We sell accessories to people who turn long spindles and tall vessels on wood lathes. Their work whips or leaves the chuck when it is held at one end only, so we need a steady rest that stands on the bed, surrounds the work and supports it.

1. Volume is 500 a year. It is a mid-priced tool: cost matters, but not ahead of stiffness.
2. It fits lathes with the spindle axis 254 mm above two flat ways. The ways are 13 mm thick and open underneath, and the bed is up to 300 mm wide overall. The gap between the ways is 40 to 80 mm, depending on the lathe. The lathe must not be altered.
3. It supports round work from 40 to 420 mm in diameter, at up to 500 rpm, without burning or marking the wood.
4. The gouge can push with 500 N on any one support. The support must not slip.
5. Each support is set and locked by hand without tools, with no more than 100 N.
6. The supports can be moved round the work in steps of 15 degrees or finer, to make room for the tool.
7. Each support travels on a line that passes within 2 mm of the spindle axis.
8. The rest slides along the bed without twisting. It is clamped from above with one hand and one spanner.
9. A 12 mm finger can't get in from either side where the turning work runs against a support.
10. One person lifts it on and off, so it weighs 15 kg at most.
11. It lives in unheated workshops, from 5 to 40 °C, in damp air and wood dust.

# The design

## What the work does to the rest

Work of 420 mm at 500 rpm has a surface speed of π × 0.42 × 8.33 = 11 m/s. A fixed pad pressed on it with 500 N, at a friction of 0.3, would make 500 × 0.3 × 11 = 1,650 W of heat and burn the wood. The supports therefore roll.

From 40 to 420 mm, each support needs (420 − 40) / 2 = 190 mm of travel. I use three at 120 degrees, because two leave the work free to climb away from them.

## Choices that set the layout

| Question | Chosen | Alternative | Why it loses |
|---|---|---|---|
| Frame | Ring of rolled angle, 31.75 x 6.35 mm | Flat ring with the same metal, 31.75 x 11.4 | Second moment for fore-and-aft bending is 3,950 mm⁴, against 31,900 |
| Moving a support | Slotted arm pushed by hand, locked by a lever | Feed screw of 2 mm pitch | 190 mm takes 95 turns on each arm |
| Locating on the bed | Two sliding bars | Fixed tongue | Fits one gap only |
| Keeping the clamp plate square | Pin beside the bolt | Tenon on the plate | Fits one gap, and has only 3 mm of way below the bars to bear on |

## A ring that opens onto the bed

The ring is 516 mm inside and 579.5 outside, with one leg turned outward as a flange. Its inside radius is 8.1 leg lengths, which suits section rolling. The ends are cut level and welded on a 10 mm base.

The flange has 29 holes, one every 10 degrees. Each bracket's two screws span two pitches, so the bracket aims at the centre in every position.

## Holding an arm with one lever

The arm is 8 mm plate, 61 wide. A guide screw and a lever stud stand 90 mm apart in its slot. At 52 mm their play would let the arm aim 1.8 mm off the axis, against 1.0. The slot's end centres are 286 mm apart, so travel is 286 − 90 + 0.2 of play = 196 mm. The slot's ends are the stops.

A hand force of 100 N at 60 mm gives 6 N m. In a dry M8 stud that is 6 / (0.2 × 0.008) = 3.75 kN. Two faces at a friction of 0.15 hold 1.1 kN, against the 500 N required.

The guide must never clamp. Its bush stands on the bracket with a 19 mm neck, so the 8 mm arm slides under its flange. The lever's collar has a 7 mm neck, so it does clamp.

The top arm, its wheel and a guard of 0.4 kg weigh 19 N. Without drag they would drop when the lever is slackened, and could trap a finger. A coil spring round the bush's neck therefore presses a washer on the arm with 100 N. At a friction of 0.15 the arm's two faces drag with 2 × 0.15 × 100 = 30 N; at 0.3, raising the arm takes 60 + 19 = 79 N. The plate's thickness varies by over 1 mm, and a spring washer is too stiff to follow that.

The wheel's middle lies 19 mm in front of the arm's middle, so 500 N bends the arm with 9.5 N m. Fully in, the tip moves about 0.7 mm along the spindle; a 6 mm arm would move 1.5 mm.

## Wheels that stay on their bearings

I buy 76 x 24 mm polyurethane skate wheels, each on two 608 bearings. The load runs round the turning outer rings, so they must stay tight in the nylon hub. I ask for seats of 21.78 mm on the 22 mm bearings. I estimate that warmth and damp open a seat by 0.19 mm, leaving 0.03 of grip; this is still to be tested.

A spacer 0.2 mm longer than the hub's shoulder keeps the nut's force off the balls. A 3 mm stand-off keeps the tyre off the arm. Two pins flank each wheel, 2.5 mm from the tyre.

## One bolt under any gap

The bars slide under the base, with their screws in slots, and suit gaps from 35.5 to 88.5 mm. They are 10 mm deep, so they stay above the undersides of the 13 mm ways.

An M8 bolt at 15 N m pulls with 9.4 kN. Over the widest gap that bends the base with 9.375 × 88.5 / 4 = 207 N m. With the bolt hole and pin seat taken off the width this is 254 MPa: too much for S235, so the base is S355. At 25 N m it would be about 420 MPa and the base would bend, so the sheet in the box gives the 15 N m as a pull: 100 N at 150 mm along the spanner, and no more.

A 6 mm spring pin passes through the clamp plate and stops it turning with the bolt.

## Pieces at 500 a year

Dies and moulds don't pay at this volume. I make the flat, sawn and turned pieces from stock, and buy the moulded and cast ones.

| Piece | Material | Process | What it asks of the shape |
|---|---|---|---|
| Ring | S235 angle | Rolled, drilled in a jig, ends milled, powder coated | Stock section, holes after rolling |
| Base | S355 plate | Laser-cut, holes and slots machined, coated with the ring | Land for the welds |
| Bracket | S235 plate | Laser-cut, drilled, tapped, powder coated | Threads plugged for coating |
| Arm | S235 plate | Laser-cut, axle hole drilled, pins welded, powder coated | Slot wider than the plate is thick, and masked |
| Guard pin | S355 rod | Sawn, tumbled, welded, coated with the arm | Plain rod |
| Alignment bar | S235 square bar | Sawn, drilled, tapped, zinc plated | Stock size, through threads |
| Clamp plate | S355 flat bar | Sawn, drilled, tapped, zinc plated | Plain block |
| Slot collar, guide bush, stand-off, bearing spacer | 11SMnPb30 | Turned, blackened | Round, with square faces |

Wheels, bearings, levers, the spring pin, drag springs, screws, nuts and washers are bought.

## Putting it together

1. Weld the ring on the base and the pins on the arms. Coat them, then drive the spring pin into the base.
2. Press one bearing into each wheel, drop in the spacer and press in the second.
3. Put the axle through the arm from behind; add stand-off, wheel and lock nut.
4. Screw the brackets to the flange from behind, over wedge-lock washers.
5. Lay on the arms; fit drag washer, drag spring, bush and guide screw, then collar and lever.
6. Fit the bars, washer, bolt and clamp plate.
7. Close the wheels on a mandrel and aim the brackets before their screws are finally tightened.

## Check against the brief

| Need | Verdict |
|---|---|
| 1. Volume and cost | Processes suit 500 a year; not costed. The cost is to be worked out before release, and so is the ring's give under 500 N, since stiffness comes first |
| 2. Lathe | Met: gaps of 35.5 to 88.5 mm. In its lowest setting, a drawn-back arm passes way height 255 mm from the centre, clear of the bed |
| 3. Work size | Met with the arms 120 degrees apart: 34 to 426 mm, between the arms' stops |
| 3. Speed and marking | To be tested. I estimate the first fore-and-aft resonance at 11.6 Hz (700 rpm) with the arms out |
| 4, 5. Locking | Met by calculation: 1.1 kN for 100 N on the lever. Raising the top arm takes 79 N, or 89 on plate 1 mm thicker. Friction on the coating is to be tested |
| 6. Steps | Met: 10 degrees. On 40 mm work an arm can move only one step toward its neighbour before their guard pins meet |
| 7. Aim | Missed: guide play gives 1.0 mm and play in the bracket holes 2.8, so 3.8 in all. Aiming on a mandrel removes the second part, but must be repeated when a bracket is moved. The bracket screws need shoulders that fit the ring's holes, with wider lock washers that pass over them, and may then add 1.0 mm at most; they are to be worked out. The bars' error across the bed comes out of the same 1.0 mm, so they need a way to be centred |
| 8. Bed clamp | Met: the bars guide it over 60 mm, so 0.1 mm of play lets it turn 0.1 degree, and one bolt works from above |
| 9. Fingers | Missed at every size. Work under about 95 mm also lets a finger in past the pins: at 40 mm the gap between pin and work is 18 mm. The front is open at every size, and so is the back, by 38 − 23 = 15 mm between arm and work. Each arm needs a guard over both faces and both pins that slides up to the work and leaves under 12 mm; its shape is to be worked out within the 1.3 kg to spare and the little room between neighbours' pins on 40 mm work |
| 10. Mass | Not shown yet: 13.7 kg without guards. Three of 0.4 kg would make 14.9, too close on a guess, so the sum must be redone once they are drawn |
| 11. Environment | Missed: the arms' bare slots and the blackened pieces would rust, and need a dry coating that leaves the necks their play. The bearings need rubbing seals against dust. To be tested: a wheel seat at the wide end of its tolerance may lose its grip when warm and damp. The wheel's maker must be asked for a closer seat or bonded bearings |

There are some other weak spots. The angle is an open section and twists more easily than a tube, but its flange takes the brackets' screws directly. Each arm holds by friction alone, with a margin of about two. With its lever slack, the top arm stays up by its spring's drag alone: wax or oil that takes the friction below 0.1 would let it sink. That stays open until it has a catch that works without friction. A lever's handle turned inward ends 26 mm from 420 mm work, so the sheet in the box says that arms are set only with the lathe stopped. Only the bearings' own shields keep dust out, and they don't touch the inner rings, so I must change to bearings with rubbing seals.

## Open wheels and a loose aim

The guards, the top arm's catch, the fitted bracket screws, the bars' centring, the dry coating and the sealed bearings aren't in the model that follows yet. All hold up its release: the guards and the catch protect fingers, without the screws and the centring need 7 is missed, and without the coating and the seals need 11 is.

design.py (build123d, millimetres) builds the pieces and their assembly, and ends with product, the parts list, where each made piece names the folder of its shop programs. Its other words: bodies: what moves as one, the first standing still; joins: how the copies of a body hold; joints: a tree, each at 0 in the pose drawn; after: joints that move first; holds_by: the pair that keeps a setting, or hand, or load; lifts_off: kept on by its weight, or free to be pulled out; stops: copies that meet at the end of a range; couples: gears, screws, belts and cables; order: each copy with the way it comes from, and how far; show: about six seconds of the product at work; stands: false if it is held, hung or bolted down; mounted: what a wall, door or bench holds; comes_out: pulls right out; part_of: the larger machine; carries: the load of its use; yearly: how many are made in a year; spec: the ratings, loads, sizes and flows of such a product.

FILE: design.py
"""Steady rest for a wood lathe of 20 in swing: a ring on the bed, three sliding arms, three skate wheels."""
from math import cos, radians, sin, sqrt

from build123d import *


CENTRE_HEIGHT = 254  # spindle axis over the ways of a 20 in lathe
WAY_T = 13  # thickness of the lathe's ways

# Ring: angle rolled leg out; its root and toe radii are left off
RING_R, RING_LEG, RING_WALL = 258, 31.75, 6.35
RING_NOSE = 90  # from the middle to the blunt tip of each end, under the weld
HOLE_R, HOLE_D, HOLE_STEP, HOLE_COUNT = 276, 11, 10, 29
HOLE_ANGLES = [90 + HOLE_STEP * (k - HOLE_COUNT // 2) for k in range(HOLE_COUNT)]

# Base, alignment bars and bed clamp
BASE_L, BASE_W, BASE_T, BASE_CORNER = 250, 64, 10, 5
BASE_STRAIGHT, BASE_END_W = 164, 46
BASE_BACK = 19  # its middle, behind the ring's face
RING_CUT = CENTRE_HEIGHT - BASE_T  # the ring's ends, under the axis
BAR_SLOT_X, BAR_SLOT_L, BAR_SLOT_W = 26, 26, 5.5  # middle, length between centres, width
BAR, BAR_L, BAR_SCREW_Y = 10, 60, 23
BED_GAP = 64  # the bars are set to a 2 1/2 in gap
BAR_X = (BED_GAP - BAR) / 2
BOLT_HOLE, BOLT_L = 9, 45
WASHER_D, WASHER_BORE, WASHER_T = 22, 9.5, 2
CLAMP_L, CLAMP_W, CLAMP_T = 100, 50, 15  # spans the widest gap with 15 N m on the bolt
KEY_PIN_D, KEY_PIN_L, KEY_PIN_WALL, KEY_PIN_SLOT = 6, 40, 1.2, 0.7  # ISO 8752 spring pin that keeps the clamp plate square in any gap
KEY_PIN_Y, KEY_PIN_SEAT, KEY_PIN_HOLE = 15, 8, 7  # behind the bolt; its depth in the base; the plate's hole, which clears the pin's free end of up to 6.7

# Brackets, measured from the spindle axis
BRACKET_T = 10
ARM_ANGLES = (90, 210, 330)
LEVER_R, GUIDE_R, TONGUE_R = 304, 394, 406  # lever and guide stand as far apart as the travel allows, for a close aim
FOOT_R, FOOT_ANGLE, FLARE_R, BRACKET_CORNER = 290, 12.5, 120, 12
BRACKET_SCREWS = [(HOLE_R * cos(radians(HOLE_STEP)), side * HOLE_R * sin(radians(HOLE_STEP))) for side in (-1, 1)]

# Arms, measured from the wheel's axle
ARM_W, ARM_T, ARM_TAIL = 61, 8, 373
SLOT_FROM, SLOT_TO, SLOT_W = 53, 339, 10.5  # centres of its ends, width
TIP, TIP_R = 23, 55  # the hollow between the pins
PIN_D, PIN_L, PIN_X = 6, 36, -31
PINS = [(PIN_X, side * ARM_W / 2) for side in (-1, 1)]
HORN_R, HORN_BACK, HORN_BLEND = 5, 4.5, 6  # each corner swells into a cradle for its pin
AXLE_R = 69  # as set, from the spindle axis

# Screws and the turned pieces on them
M5, M8, M10, M8_PITCH = 5, 8, 10, 1.25
BORE, EDGE, POINT = 8.2, 0.3, 0.6  # bore for M8, broken edge, chamfer at a screw's tip
AXLE_L, AXLE_HEAD, AXLE_SUNK = 45, 17.9, 0.2  # ISO 10642, sunk so that it passes over the bracket
COUNTERSINK = AXLE_HEAD + 2 * AXLE_SUNK
SCREW_L, NUT_FLATS, NUT_H = 20, 13, 6.8
COLLAR_D, COLLAR_T = 22, 4
NECK_D, NECK_BORE = SLOT_W - 0.2, 8.05  # the necks run in the arm's slot and fit their screws closely
NECK_L = ARM_T - 1  # the lever's collar stops short of the bracket, so that it clamps
DRAG_SEAT_D, DRAG_SEAT_BORE, DRAG_SEAT_T = 20, 10.5, 2  # flat washer that carries the drag spring over the arm's slot
DRAG_D, DRAG_BORE, DRAG_L = 15.8, 12.2, 9  # drag spring as fitted; 15 long when free, 7.2 when closed
BUSH_L = ARM_T + DRAG_SEAT_T + DRAG_L  # the guide bush stands on the bracket; the spring takes up the plate's thickness
STUD_L, GUIDE_L = 25, 35  # lever and guide screw take the bracket's whole thread
LOCK_D, LOCK_BORE, LOCK_T = 16.6, 10.7, 2.5  # wedge-lock washers under the bracket screws
SLEEVE_D, STAND_OFF_L = 12, 3  # bear on the inner rings of 608 bearings only

# Skate wheel 76 x 24 on two 608 bearings
WHEEL_D, WHEEL_W = 76, 24
BEARING_D, BEARING_W, INNER_RING_D = 22, 7, 12.5
SEAT_D = BEARING_D - 0.22  # press fit for a 608, 1% as moulded, so that it stays tight when the nylon is warm and damp
SPACER_L = WHEEL_W - 2 * BEARING_W + 0.2  # longer than the hub's shoulder, so the nut can't load the balls
RIM_D, CORE_D, CORE_W, LAND = 41, 58, 15, 1.5
KEYS, KEY_R, KEY_SIZE = 12, 24.5, (8, 4)
SPOKES, SPLIT_R, SPLIT_SIZE = 5, 16, (6, 2.5)
WINDOW_R, WINDOW_D = 22, 17

# Ball-ended clamping lever M8 x 25
LEVER_SEAT_D, LEVER_SEAT_H, LEVER_HUB_D, LEVER_HUB_H, LEVER_HUB_BEVEL = 13, 5, 16, 27, 2.5
LEVER_ROOT, LEVER_REACH, LEVER_RISE, LEVER_BALL_D = 20, 65, 22, 14.5  # the ball passes over the axle of a drawn-back arm
LEVER_CAP_D, LEVER_CAP_H = 10, 2.5
LEVER_TEETH_D, LEVER_TEETH_H = 12, 4  # twelve teeth, by which the handle drives the insert
LEVER_ANGLES = (0, 4, 8)  # where the handles point when tight

LOW = (Align.CENTER, Align.CENTER, Align.MIN)
HIGH = (Align.CENTER, Align.CENTER, Align.MAX)


def make_ring():
    """The face lies on z = 0, the band behind it; the ends are cut level to stand on the base."""
    with BuildPart() as ring:
        with BuildSketch(Plane.XZ):
            with Locations((RING_R, 0)):
                Rectangle(RING_LEG, RING_WALL, align=(Align.MIN, Align.MAX))
                Rectangle(RING_WALL, RING_LEG, align=(Align.MIN, Align.MAX))
        revolve(axis=Axis.Z)
        split(bisect_by=Plane.ZX.offset(-RING_CUT))
        with Locations((0, -RING_CUT)):
            Box(2 * RING_NOSE, RING_LEG, RING_LEG, align=HIGH, mode=Mode.SUBTRACT)
        with PolarLocations(HOLE_R, HOLE_COUNT, HOLE_ANGLES[0], HOLE_STEP * HOLE_COUNT):
            Hole(HOLE_D / 2)
    return ring.part


def make_base():
    with BuildPart() as base:
        with BuildSketch() as outline:
            half = [(BASE_STRAIGHT / 2, -BASE_W / 2), (BASE_L / 2, -BASE_END_W / 2), (BASE_L / 2, BASE_END_W / 2), (BASE_STRAIGHT / 2, BASE_W / 2)]
            Polygon(*half, *[(-x, -y) for x, y in half], align=None)
            fillet(outline.vertices(), BASE_CORNER)
            with GridLocations(2 * BAR_SLOT_X, 2 * BAR_SCREW_Y, 2, 2):
                SlotCenterToCenter(BAR_SLOT_L, BAR_SLOT_W, mode=Mode.SUBTRACT)
        extrude(amount=BASE_T)
        Hole(BOLT_HOLE / 2)
        with Locations((0, KEY_PIN_Y)):
            Cylinder(KEY_PIN_D / 2, KEY_PIN_SEAT, align=LOW, mode=Mode.SUBTRACT)
    return base.part


def make_alignment_bar():
    with BuildPart() as bar:
        Box(BAR, BAR_L, BAR, align=HIGH)
        with Locations((0, -BAR_SCREW_Y), (0, BAR_SCREW_Y)):
            Hole(M5 / 2)
    return bar.part


def make_clamp_plate():
    """Drawn up under the ways by the bolt; it slides on the key pin, and so can't turn with the bolt."""
    with BuildPart() as plate:
        Box(CLAMP_L, CLAMP_W, CLAMP_T, align=HIGH)
        Hole(M8 / 2)
        with Locations((0, KEY_PIN_Y)):
            Hole(KEY_PIN_HOLE / 2)
    return plate.part


def make_bracket():
    """The origin is the spindle axis and the tongue points along x."""
    heel, shoulder = (Vector(r, 0).rotate(Axis.Z, FOOT_ANGLE) for r in (RING_R, FOOT_R))
    waist = Vector(shoulder.X + sqrt(FLARE_R**2 - (FLARE_R + ARM_W / 2 - shoulder.Y) ** 2), ARM_W / 2)
    with BuildPart() as bracket:
        with BuildSketch() as outline:
            with BuildLine():
                CenterArc((0, 0), RING_R, -FOOT_ANGLE, 2 * FOOT_ANGLE)
                side = [Line(heel, shoulder), RadiusArc(shoulder, waist, -FLARE_R), Line(waist, (TONGUE_R, ARM_W / 2))]
                mirror(side, Plane.XZ)
                Line((TONGUE_R, -ARM_W / 2), (TONGUE_R, ARM_W / 2))
            make_face()
            fillet([v for v in outline.vertices() if not FOOT_R < v.X < GUIDE_R], BRACKET_CORNER)
        extrude(amount=BRACKET_T)
        with Locations(*BRACKET_SCREWS):
            Hole(M10 / 2)
        with Locations((LEVER_R, 0), (GUIDE_R, 0)):
            Hole(M8 / 2)
    return bracket.part


def make_arm():
    """The origin is the axle, on the back; the tail points along x."""
    with BuildPart() as arm:
        with BuildSketch() as outline:
            with Locations((PIN_X, 0)):
                Rectangle(ARM_TAIL - PIN_X - ARM_W / 2, ARM_W, align=(Align.MIN, Align.CENTER))
            with Locations((ARM_TAIL - ARM_W / 2, 0)):
                Circle(ARM_W / 2)
            with Locations(*[(x + HORN_BACK, y) for x, y in PINS]):
                Circle(HORN_R)
            fillet([v for v in outline.vertices() if PIN_X + HORN_R < v.X < 0], HORN_BLEND)
            with Locations((-TIP - TIP_R, 0)):
                Circle(TIP_R, mode=Mode.SUBTRACT)
            with Locations(*PINS):
                Circle(PIN_D / 2, mode=Mode.SUBTRACT)
            SlotCenterPoint(((SLOT_FROM + SLOT_TO) / 2, 0), (SLOT_TO, 0), SLOT_W, mode=Mode.SUBTRACT)
        extrude(amount=ARM_T)
        with Locations(Plane.YX):
            CounterSinkHole(BORE / 2, COUNTERSINK / 2, counter_sink_angle=90)
    return arm.part


def make_guard_pin():
    with BuildPart() as pin:
        Cylinder(PIN_D / 2, PIN_L, align=LOW)
    return pin.part


def necked_collar(neck):
    """The flange's underside lies on z = 0, the neck below it."""
    with BuildPart() as collar:
        Cylinder(COLLAR_D / 2, COLLAR_T, align=LOW)
        chamfer(collar.edges().filter_by(GeomType.CIRCLE), EDGE)
        Cylinder(NECK_D / 2, neck, align=HIGH)
        Hole(NECK_BORE / 2)
    return collar.part


def make_slot_collar():
    return necked_collar(NECK_L)


def make_guide_bush():
    """Screwed down on the bracket with 12 N m and threadlocker."""
    return necked_collar(BUSH_L)


def sleeve(outside, bore, length):
    with BuildPart() as part:
        Cylinder(outside / 2, length, align=LOW)
        chamfer(part.edges().filter_by(GeomType.CIRCLE), EDGE)
        Hole(bore / 2)
    return part.part


def make_stand_off():
    return sleeve(SLEEVE_D, BORE, STAND_OFF_L)


def make_bearing_spacer():
    return sleeve(SLEEVE_D, BORE, SPACER_L)


# Bought parts

def make_wheel_hub():
    """Five split spokes in a rim, and a flange whose windows key the tyre; the middle plane is z = 0."""
    with BuildPart() as hub:
        with BuildSketch():
            Circle(CORE_D / 2)
            with PolarLocations(KEY_R, KEYS):
                SlotOverall(*KEY_SIZE, rotation=90, mode=Mode.SUBTRACT)
        extrude(amount=CORE_W / 2, both=True)
        Cylinder(RIM_D / 2, WHEEL_W)
        with BuildSketch() as windows:
            with PolarLocations(WINDOW_R, SPOKES):
                Circle(WINDOW_D / 2)
            Circle(RIM_D / 2 - LAND, mode=Mode.INTERSECT)
            fillet(windows.vertices(), 0.8)
            with PolarLocations(SPLIT_R, SPOKES, 180):
                SlotOverall(*SPLIT_SIZE)
        extrude(amount=WHEEL_W / 2, both=True, mode=Mode.SUBTRACT)
        with Locations(Plane.XY.offset(WHEEL_W / 2), Plane.YX.offset(WHEEL_W / 2)):
            CounterBoreHole(BEARING_D / 2 - LAND, SEAT_D / 2, BEARING_W)
    return hub.part


def make_wheel_tyre():
    with BuildPart() as tyre:
        with BuildSketch(Plane.XZ):
            with Locations((RIM_D / 2, 0)):
                Ellipse((WHEEL_D - RIM_D) / 2, WHEEL_W / 2)
            split(bisect_by=Plane.YZ.offset(RIM_D / 2))
        revolve(axis=Axis.Z)
        add(make_wheel_hub(), mode=Mode.SUBTRACT)
    return tyre.part


def make_bearing_inner_ring():
    with BuildPart() as ring:
        Cylinder(INNER_RING_D / 2, BEARING_W, align=LOW)
        Hole(M8 / 2)
    return ring.part


def make_bearing_outer_ring():
    with BuildPart() as ring:
        Cylinder(BEARING_D / 2, BEARING_W, align=LOW)
        with Locations(Plane.YX, Plane.XY.offset(BEARING_W)):
            CounterBoreHole(INNER_RING_D / 2 + 0.1, BEARING_D / 2 - LAND, EDGE)  # the shields lie back
    return ring.part


def make_lever_insert():
    with BuildPart() as insert:
        Cylinder(M8 / 2, STUD_L, align=HIGH)
        chamfer(insert.edges().sort_by(Axis.Z)[0], POINT)
        Cylinder(LEVER_SEAT_D / 2, LEVER_SEAT_H, align=LOW)
        with BuildSketch(Plane.XY.offset(LEVER_SEAT_H)):
            for turn in (0, 30):
                RegularPolygon(LEVER_TEETH_D / 2, 6, rotation=turn)
        extrude(amount=LEVER_TEETH_H)
        Cylinder(M8 / 2, LEVER_HUB_H, align=LOW)
        with Locations((0, 0, LEVER_HUB_H)):
            Cylinder(LEVER_CAP_D / 2, LEVER_CAP_H, align=LOW)  # the slotted screw that keeps the handle on
        chamfer(insert.edges().sort_by(Axis.Z)[-1], 0.5)
        with Locations((0, 0, LEVER_HUB_H + LEVER_CAP_H)):
            Box(1, LEVER_CAP_D, 1.5, align=HIGH, mode=Mode.SUBTRACT)
    return insert.part


def make_lever_handle():
    shaft = Pos(0, 0, LEVER_ROOT) * Rot(0, 90 - LEVER_RISE, 0)
    with BuildPart() as handle:
        with Locations((0, 0, LEVER_SEAT_H)):
            Cylinder(LEVER_HUB_D / 2, LEVER_HUB_H - LEVER_SEAT_H, align=LOW)
        chamfer(handle.edges().sort_by(Axis.Z)[-1], LEVER_HUB_BEVEL)
        with Locations(shaft):
            Cone(5.5, 3.2, LEVER_REACH, align=LOW)
        with Locations(shaft * Pos(0, 0, LEVER_REACH)):
            Sphere(LEVER_BALL_D / 2)
        add(make_lever_insert(), mode=Mode.SUBTRACT)
    return handle.part


def screw(d, length, head_d, head_h, key, button=False):
    """Socket screw: the head bears on z = 0."""
    with BuildPart() as part:
        Cylinder(head_d / 2, head_h, align=LOW)
        if button:
            with Locations((0, 0, head_h - 0.63 * head_d + 0.5)):
                Sphere(0.63 * head_d, mode=Mode.INTERSECT)
        else:
            fillet(part.edges().sort_by(Axis.Z)[-1], d / 10)
        Cylinder(d / 2, length, align=HIGH)
        chamfer(part.edges().sort_by(Axis.Z)[0], POINT)
        with BuildSketch(Plane.XY.offset(head_h)):
            RegularPolygon(key / 2, 6, major_radius=False)
        extrude(amount=-0.55 * head_h, mode=Mode.SUBTRACT)
    return part.part


def make_axle():
    """The top of the countersunk head is z = 0."""
    with BuildPart() as axle:
        Cone(M8 / 2, AXLE_HEAD / 2, (AXLE_HEAD - M8) / 2, align=HIGH)
        Cylinder(M8 / 2, AXLE_L, align=HIGH)
        chamfer(axle.edges().sort_by(Axis.Z)[0], POINT)
        with BuildSketch():
            RegularPolygon(2.5, 6, major_radius=False)
        extrude(amount=-3, mode=Mode.SUBTRACT)
    return axle.part


def hexagon(flats, height):
    with BuildPart() as part:
        Cylinder(flats / 2 + 1.1, height, align=LOW)
        chamfer(part.edges().filter_by(GeomType.CIRCLE), 1.1)
        with BuildSketch():
            RegularPolygon(flats / 2, 6, major_radius=False)
        extrude(amount=height, mode=Mode.INTERSECT)
    return part.part


def make_lock_nut():
    with BuildPart() as nut:
        Cylinder(6.1, 9.2, align=LOW)
        fillet(nut.edges().sort_by(Axis.Z)[-1], 1)
        add(hexagon(NUT_FLATS, NUT_H))
        Hole(M8 / 2)
    return nut.part


def make_key_pin():
    with BuildPart() as pin:
        Cylinder(KEY_PIN_D / 2, KEY_PIN_L, align=HIGH)
        chamfer(pin.edges().filter_by(GeomType.CIRCLE), POINT)
        Hole(KEY_PIN_D / 2 - KEY_PIN_WALL)
        Box(KEY_PIN_SLOT, KEY_PIN_D, KEY_PIN_L, align=(Align.CENTER, Align.MAX, Align.MAX), mode=Mode.SUBTRACT)
    return pin.part


def make_clamp_bolt():
    """Tightened with 15 N m."""
    with BuildPart() as bolt:
        Cylinder(M8 / 2, BOLT_L, align=HIGH)
        chamfer(bolt.edges().sort_by(Axis.Z)[0], POINT)
        add(hexagon(NUT_FLATS, 5.3))
    return bolt.part


# Places. The tip of the clamp bolt is the lowest point.
BED_Z = BOLT_L - WASHER_T - BASE_T
BED = Pos(0, BASE_BACK, BED_Z)
FACE = Pos(0, 0, BED_Z + CENTRE_HEIGHT) * Rot(90, 0, 0)  # on the ring's face, z toward the viewer
BRACKETS = [FACE * Rot(0, 0, a) for a in ARM_ANGLES]
ARMS = [b * Pos(AXLE_R, 0, BRACKET_T) for b in BRACKETS]
GUIDES = [b * Pos(GUIDE_R, 0, BRACKET_T + BUSH_L) for b in BRACKETS]
LEVERS = [b * Pos(LEVER_R, 0, BRACKET_T + ARM_T) * Rot(0, 0, tight - a) for b, a, tight in zip(BRACKETS, ARM_ANGLES, LEVER_ANGLES)]
WHEELS = [m * Pos(0, 0, ARM_T + STAND_OFF_L + WHEEL_W / 2) * Rot(0, 0, -a) for m, a in zip(ARMS, ARM_ANGLES)]
STACKS = [w * Pos(0, 0, -WHEEL_W / 2) for w in WHEELS]
BEARINGS = [s * Pos(0, 0, z) for s in STACKS for z in (0, BEARING_W + SPACER_L)]
BARS = [BED * Pos(x, 0) for x in (-BAR_X, BAR_X)]
FLIP = Rot(180, 0, 0)
FEET = [b * Pos(x, y, -RING_WALL) * FLIP for b in BRACKETS for x, y in BRACKET_SCREWS]

if __name__ == "__main__":
    bar, bracket, arm, pin = make_alignment_bar(), make_bracket(), make_arm(), make_guard_pin()
    collar, bush, stand_off, spacer = make_slot_collar(), make_guide_bush(), make_stand_off(), make_bearing_spacer()
    hub, tyre, inner, outer = make_wheel_hub(), make_wheel_tyre(), make_bearing_inner_ring(), make_bearing_outer_ring()
    insert, handle, axle, nut = make_lever_insert(), make_lever_handle(), make_axle(), make_lock_nut()
    lock_washer = sleeve(LOCK_D, LOCK_BORE, LOCK_T)
    drag_washer = sleeve(DRAG_SEAT_D, DRAG_SEAT_BORE, DRAG_SEAT_T)
    drag_spring = sleeve(DRAG_D, DRAG_BORE, DRAG_L)  # its turns are not drawn
    bar_screw = screw(M5, SCREW_L, 9.5, 2.75, 3, button=True)
    guide_screw, bracket_screw = screw(M8, GUIDE_L, 13, 8, 6), screw(M10, SCREW_L, 16, 10, 8)
    assembly = Compound(children=[
        BED * make_base(),  # Base-1
        FACE * make_ring(),  # Ring-1
        *[b * bar for b in BARS],  # Alignment bar
        *[b * Pos(0, y, BASE_T) * bar_screw for b in BARS for y in (-BAR_SCREW_Y, BAR_SCREW_Y)],  # Bar screw
        BED * Pos(0, 0, BASE_T) * sleeve(WASHER_D, WASHER_BORE, WASHER_T),  # Clamp washer-1
        BED * Pos(0, 0, BASE_T + WASHER_T) * make_clamp_bolt(),  # Clamp bolt-1
        BED * Pos(0, KEY_PIN_Y, KEY_PIN_SEAT) * make_key_pin(),  # Key pin-1
        BED * Pos(0, 0, -WAY_T) * make_clamp_plate(),  # Clamp plate-1
        *[b * bracket for b in BRACKETS],  # Bracket
        *[f * lock_washer for f in FEET],  # Lock washer
        *[f * Pos(0, 0, LOCK_T) * bracket_screw for f in FEET],  # Bracket screw
        *[a * arm for a in ARMS],  # Arm
        *[a * Pos(x, y) * pin for a in ARMS for x, y in PINS],  # Guard pin
        *[g * Pos(0, 0, -DRAG_L - DRAG_SEAT_T) * drag_washer for g in GUIDES],  # Drag washer
        *[g * Pos(0, 0, -DRAG_L) * drag_spring for g in GUIDES],  # Drag spring
        *[g * bush for g in GUIDES],  # Guide bush
        *[g * Pos(0, 0, COLLAR_T) * guide_screw for g in GUIDES],  # Guide screw
        *[v * collar for v in LEVERS],  # Slot collar
        *[v * Pos(0, 0, COLLAR_T) * insert for v in LEVERS],  # Lever insert
        *[v * Pos(0, 0, COLLAR_T) * handle for v in LEVERS],  # Lever handle
        *[a * Pos(0, 0, AXLE_SUNK) * FLIP * axle for a in ARMS],  # Axle
        *[a * Pos(0, 0, ARM_T) * stand_off for a in ARMS],  # Stand-off
        *[w * hub for w in WHEELS],  # Wheel hub
        *[w * tyre for w in WHEELS],  # Wheel tyre
        *[b * inner for b in BEARINGS],  # Bearing inner ring
        *[b * outer for b in BEARINGS],  # Bearing outer ring
        *[s * Pos(0, 0, BEARING_W) * spacer for s in STACKS],  # Bearing spacer
        *[s * Pos(0, 0, 2 * BEARING_W + SPACER_L) * nut for s in STACKS],  # Lock nut
    ])

FRONT, BACK, UP, DOWN = [0, -1, 0], [0, 1, 0], [0, 0, 1], [0, 0, -1]
STEEL, STRONG, TURNED = "mild steel S235", "structural steel S355", "free-cutting steel 11SMnPb30"
WHEEL = "inline skate wheel 76 x 24, 80 Shore A, for 608 bearings"
LEVER = "adjustable clamping lever with ball end, M8 x 25, lever 65 mm, zinc"
PLAY = (SLOT_W - NECK_D) / 2
ARM_IN, ARM_OUT = GUIDE_R - AXLE_R - SLOT_TO - PLAY, LEVER_R - AXLE_R - SLOT_FROM + PLAY
SLACK = 180  # the turn of a lever that frees its arm
PLATE_DROP = BED_Z - WAY_T
LEVER_OUT, BOLT_OUT = (360 * length / M8_PITCH for length in (STUD_L, PLATE_DROP))  # right out of collar and plate

BAR_RANGE = [BAR_SLOT_X - BAR_X + side * (BAR_SLOT_L + BAR_SLOT_W - M5) / 2 for side in (-1, 1)]
CUT_LOAD, HAND_LOAD = 500, 100  # newtons: the gouge's push on a wheel, a hand on a lever
THREE = (1, 2, 3)


def pair(name, n):
    return [f"{name}-{2 * n - 1}", f"{name}-{2 * n}"]


def put(copies, way, travel=60):
    return {"put": copies, "from": way, "travel": travel}


def radial(n):
    return [cos(radians(ARM_ANGLES[n - 1])), 0, sin(radians(ARM_ANGLES[n - 1]))]


def arm_steps(n):
    """A wheel gets its bearings, goes on its arm, and the arm on its bracket."""
    rear, front = zip(pair("Bearing inner ring", n), pair("Bearing outer ring", n))
    return [
        {"group": f"wheel {n}", "steps": [
            {"put": [f"Wheel hub-{n}", f"Wheel tyre-{n}"]}, put(rear, BACK), put([f"Bearing spacer-{n}"], FRONT), put(front, FRONT)]},
        {"group": f"arm {n}", "steps": [
            {"put": [f"Arm-{n}"]}, put(pair("Guard pin", n), FRONT), put([f"Axle-{n}"], BACK),
            put([f"Stand-off-{n}"], FRONT), put([f"@wheel {n}"], FRONT), put([f"Lock nut-{n}"], FRONT)]},
        put([f"Bracket-{n}"], FRONT), put(pair("Lock washer", n), BACK), put(pair("Bracket screw", n), BACK), put([f"@arm {n}"], FRONT),
        put([f"Drag washer-{n}"], FRONT), put([f"Drag spring-{n}"], FRONT),
        put([f"Guide bush-{n}", f"Slot collar-{n}"], FRONT), put([f"Guide screw-{n}"], FRONT),
        put([f"Lever insert-{n}", f"Lever handle-{n}"], FRONT)]


def all_three(joint, value, seconds):
    return {"move": {f"{joint} {n}": value for n in THREE}, "seconds": seconds}


product = {
    "name": "Wood lathe steady rest",
    "yearly": 500,

    "pieces": {
        "Base": {"folder": "base", "material": STRONG, "finish": "black powder coat"},
        "Ring": {"folder": "ring", "material": STEEL, "finish": "black powder coat"},
        "Bracket": {"folder": "bracket", "material": STEEL, "finish": "black powder coat"},
        "Arm": {"folder": "arm", "material": STEEL, "finish": "black powder coat"},
        "Guard pin": {"folder": "guard_pin", "material": STRONG, "finish": "black powder coat"},
        "Alignment bar": {"folder": "alignment_bar", "material": STEEL, "finish": "zinc steel"},
        "Clamp plate": {"folder": "clamp_plate", "material": STRONG, "finish": "zinc steel"},
        "Slot collar": {"folder": "slot_collar", "material": TURNED, "finish": "blackened steel"},
        "Guide bush": {"folder": "guide_bush", "material": TURNED, "finish": "blackened steel"},
        "Stand-off": {"folder": "stand_off", "material": TURNED, "finish": "blackened steel"},
        "Bearing spacer": {"folder": "bearing_spacer", "material": TURNED, "finish": "blackened steel"},
        "Wheel hub": {"bought": WHEEL, "material": "PA6", "finish": "#c8cacd plastic", "grams": 22},
        "Wheel tyre": {"bought": WHEEL, "material": "polyurethane", "finish": "clear", "grams": 58},
        "Bearing inner ring": {"bought": "BEARING 608"},
        "Bearing outer ring": {"bought": "BEARING 608"},
        "Lever insert": {"bought": LEVER, "material": "mild steel", "finish": "blackened steel", "grams": 26,
                         "threads": [{"male": True, "d": M8, "pitch": M8_PITCH, "from": [0, 0, 0], "to": [0, 0, -STUD_L]}]},
        "Lever handle": {"bought": LEVER, "material": "zinc die casting", "finish": "black powder coat", "grams": 55},
        "Axle": {"bought": "ISO10642 M8x45", "finish": "zinc steel"},
        "Lock nut": {"bought": "ISO7040 M8", "finish": "zinc steel"},
        "Guide screw": {"bought": "ISO4762 M8x35", "finish": "blackened steel"},
        "Drag washer": {"bought": "flat washer M10, 10.5 x 20 x 2", "material": "mild steel", "finish": "zinc steel", "grams": 3.6},
        "Drag spring": {"bought": "compression spring, wire 1.8, inside 12.2, 15 long, 2 working turns, ends ground, 16.7 N/mm",
                        "material": "stainless spring steel", "finish": "stainless steel", "grams": 3.5},
        "Bracket screw": {"bought": "ISO4762 M10x20", "finish": "blackened steel"},
        "Lock washer": {"bought": "wedge-lock washer pair M10, 10.7 x 16.6 x 2.5", "material": "hardened steel", "finish": "zinc steel", "grams": 2.2},
        "Bar screw": {"bought": "ISO7380 M5x20", "finish": "stainless steel"},
        "Clamp bolt": {"bought": "ISO4017 M8x45", "finish": "zinc steel"},
        "Key pin": {"bought": "slotted spring pin ISO 8752 6 x 40, heavy duty, 26.04 kN", "material": "spring steel", "finish": "oiled spring steel", "grams": 5.3},
        "Clamp washer": {"bought": "flat washer 5/16 in USS, 9.5 x 22 x 2", "material": "mild steel", "finish": "zinc steel", "grams": 5},
    },
    "bodies": {
        "frame": ["Base-1", "Ring-1"],  # the brackets count as fixed, though they can be unscrewed and moved in 10 degree steps
        "clamp bolt": ["Clamp bolt-1"],
        "clamp plate": ["Clamp plate-1"],
        **{f"bar {n}": [f"Alignment bar-{n}", *pair("Bar screw", n)] for n in (1, 2)},
        # A handle can be lifted against a spring and set on other teeth of its insert; here the two turn as one
        **{f"lever {n}": [f"Lever insert-{n}", f"Lever handle-{n}"] for n in THREE},
        **{f"arm {n}": [f"Arm-{n}", f"Axle-{n}", f"Stand-off-{n}", f"Bearing spacer-{n}", f"Lock nut-{n}",
                        *pair("Guard pin", n), *pair("Bearing inner ring", n)] for n in THREE},
        **{f"wheel {n}": [f"Wheel hub-{n}", f"Wheel tyre-{n}", *pair("Bearing outer ring", n)] for n in THREE},
    },
    "joins": [
        ["Ring-1", "Base-1", "weld"],  # MIG fillets round both ends; the beads are not drawn
        *[[p, f"Arm-{n}", "weld"] for n in THREE for p in pair("Guard pin", n)],  # TIG fillets along the cradle, arm and pins standing on one table; the beads are not drawn
        ["Key pin-1", "Base-1", "press"],
        *[[r, f"Wheel hub-{n}", "press"] for n in THREE for r in pair("Bearing outer ring", n)],
    ],
    "joints": [
        # Slackened, the bolt hangs on its washer by its weight and the plate sinks along the key pin; unscrewed, the bolt lifts out
        {"name": "bed clamp", "type": "hinge", "on": "frame", "moves": "clamp bolt", "at": BED.position, "axis": UP,
         "range": [0, BOLT_OUT], "lifts_off": True},
        {"name": "clamp plate", "type": "slide", "on": "frame", "moves": "clamp plate", "at": BED.position, "axis": DOWN,
         "range": [0, PLATE_DROP], "comes_out": True},
        *[{"name": f"bar {n}", "type": "slide", "on": "frame", "moves": f"bar {n}", "at": BARS[n - 1].position, "axis": [2 * n - 3, 0, 0],
           "range": BAR_RANGE, "holds_by": [f"Bar screw-{2 * n}", "Base-1"]} for n in (1, 2)],
        # 100 N on a handle clamps with 3.7 kN; bracket and collar then hold the arm against 1.1 kN
        *[{"name": f"lever {n}", "type": "screw", "on": "frame", "moves": f"lever {n}", "at": LEVERS[n - 1].position, "axis": FRONT,
           "pitch": M8_PITCH, "range": [0, LEVER_OUT], "comes_out": True} for n in THREE],
        *[{"name": f"arm {n}", "type": "slide", "on": "frame", "moves": f"arm {n}", "at": ARMS[n - 1].position, "axis": radial(n),
           "range": [ARM_IN, ARM_OUT], "after": {f"lever {n}": SLACK}, "holds_by": [f"Slot collar-{n}", f"Arm-{n}"]} for n in THREE],
        *[{"name": f"wheel {n}", "type": "hinge", "on": f"arm {n}", "moves": f"wheel {n}", "at": WHEELS[n - 1].position, "axis": FRONT} for n in THREE],
    ],
    "couples": [{"follows": "clamp plate", "drive": "bed clamp", "ratio": M8_PITCH / 360, "between": ["Clamp plate-1", "Clamp bolt-1"]}],
    "stops": [{"joint": f"arm {n}", "at": at, "between": [f"Arm-{n}", f"{stop}-{n}"]}
              for n in THREE for at, stop in ((ARM_IN, "Guide bush"), (ARM_OUT, "Slot collar"))],
    "order": [
        {"put": ["Base-1"]}, put(["Ring-1"], UP), put(["Key pin-1"], DOWN),
        *[step for n in THREE for step in arm_steps(n)],
        put(pair("Alignment bar", 1), DOWN), put(pair("Bar screw", 1) + pair("Bar screw", 2), UP),
        put(["Clamp washer-1"], UP), put(["Clamp bolt-1"], UP), put(["Clamp plate-1"], DOWN),
    ],
    "show": [
        all_three("lever", SLACK, 0.7), all_three("arm", 170, 1.3), all_three("arm", 40, 1.2), all_three("lever", 0, 0.7),
        {**all_three("wheel", 1080, 2.5), "steady": True},
    ],
    "carries": [{"on": ["Wheel tyre-2"], "newtons": CUT_LOAD, "way": radial(2)}],
    "stands": False,
    "mounted": ["Base-1"],  # on the lathe's ways
    "part_of": "wood lathe",
    "spec": {
        "grams": 13700,
        "loads": [*[{"on": f"Wheel tyre-{n}", "newtons": CUT_LOAD, "way": radial(n)} for n in THREE],
                  *[{"joint": f"lever {n}", "newtons": HAND_LOAD} for n in THREE]],
    },
}
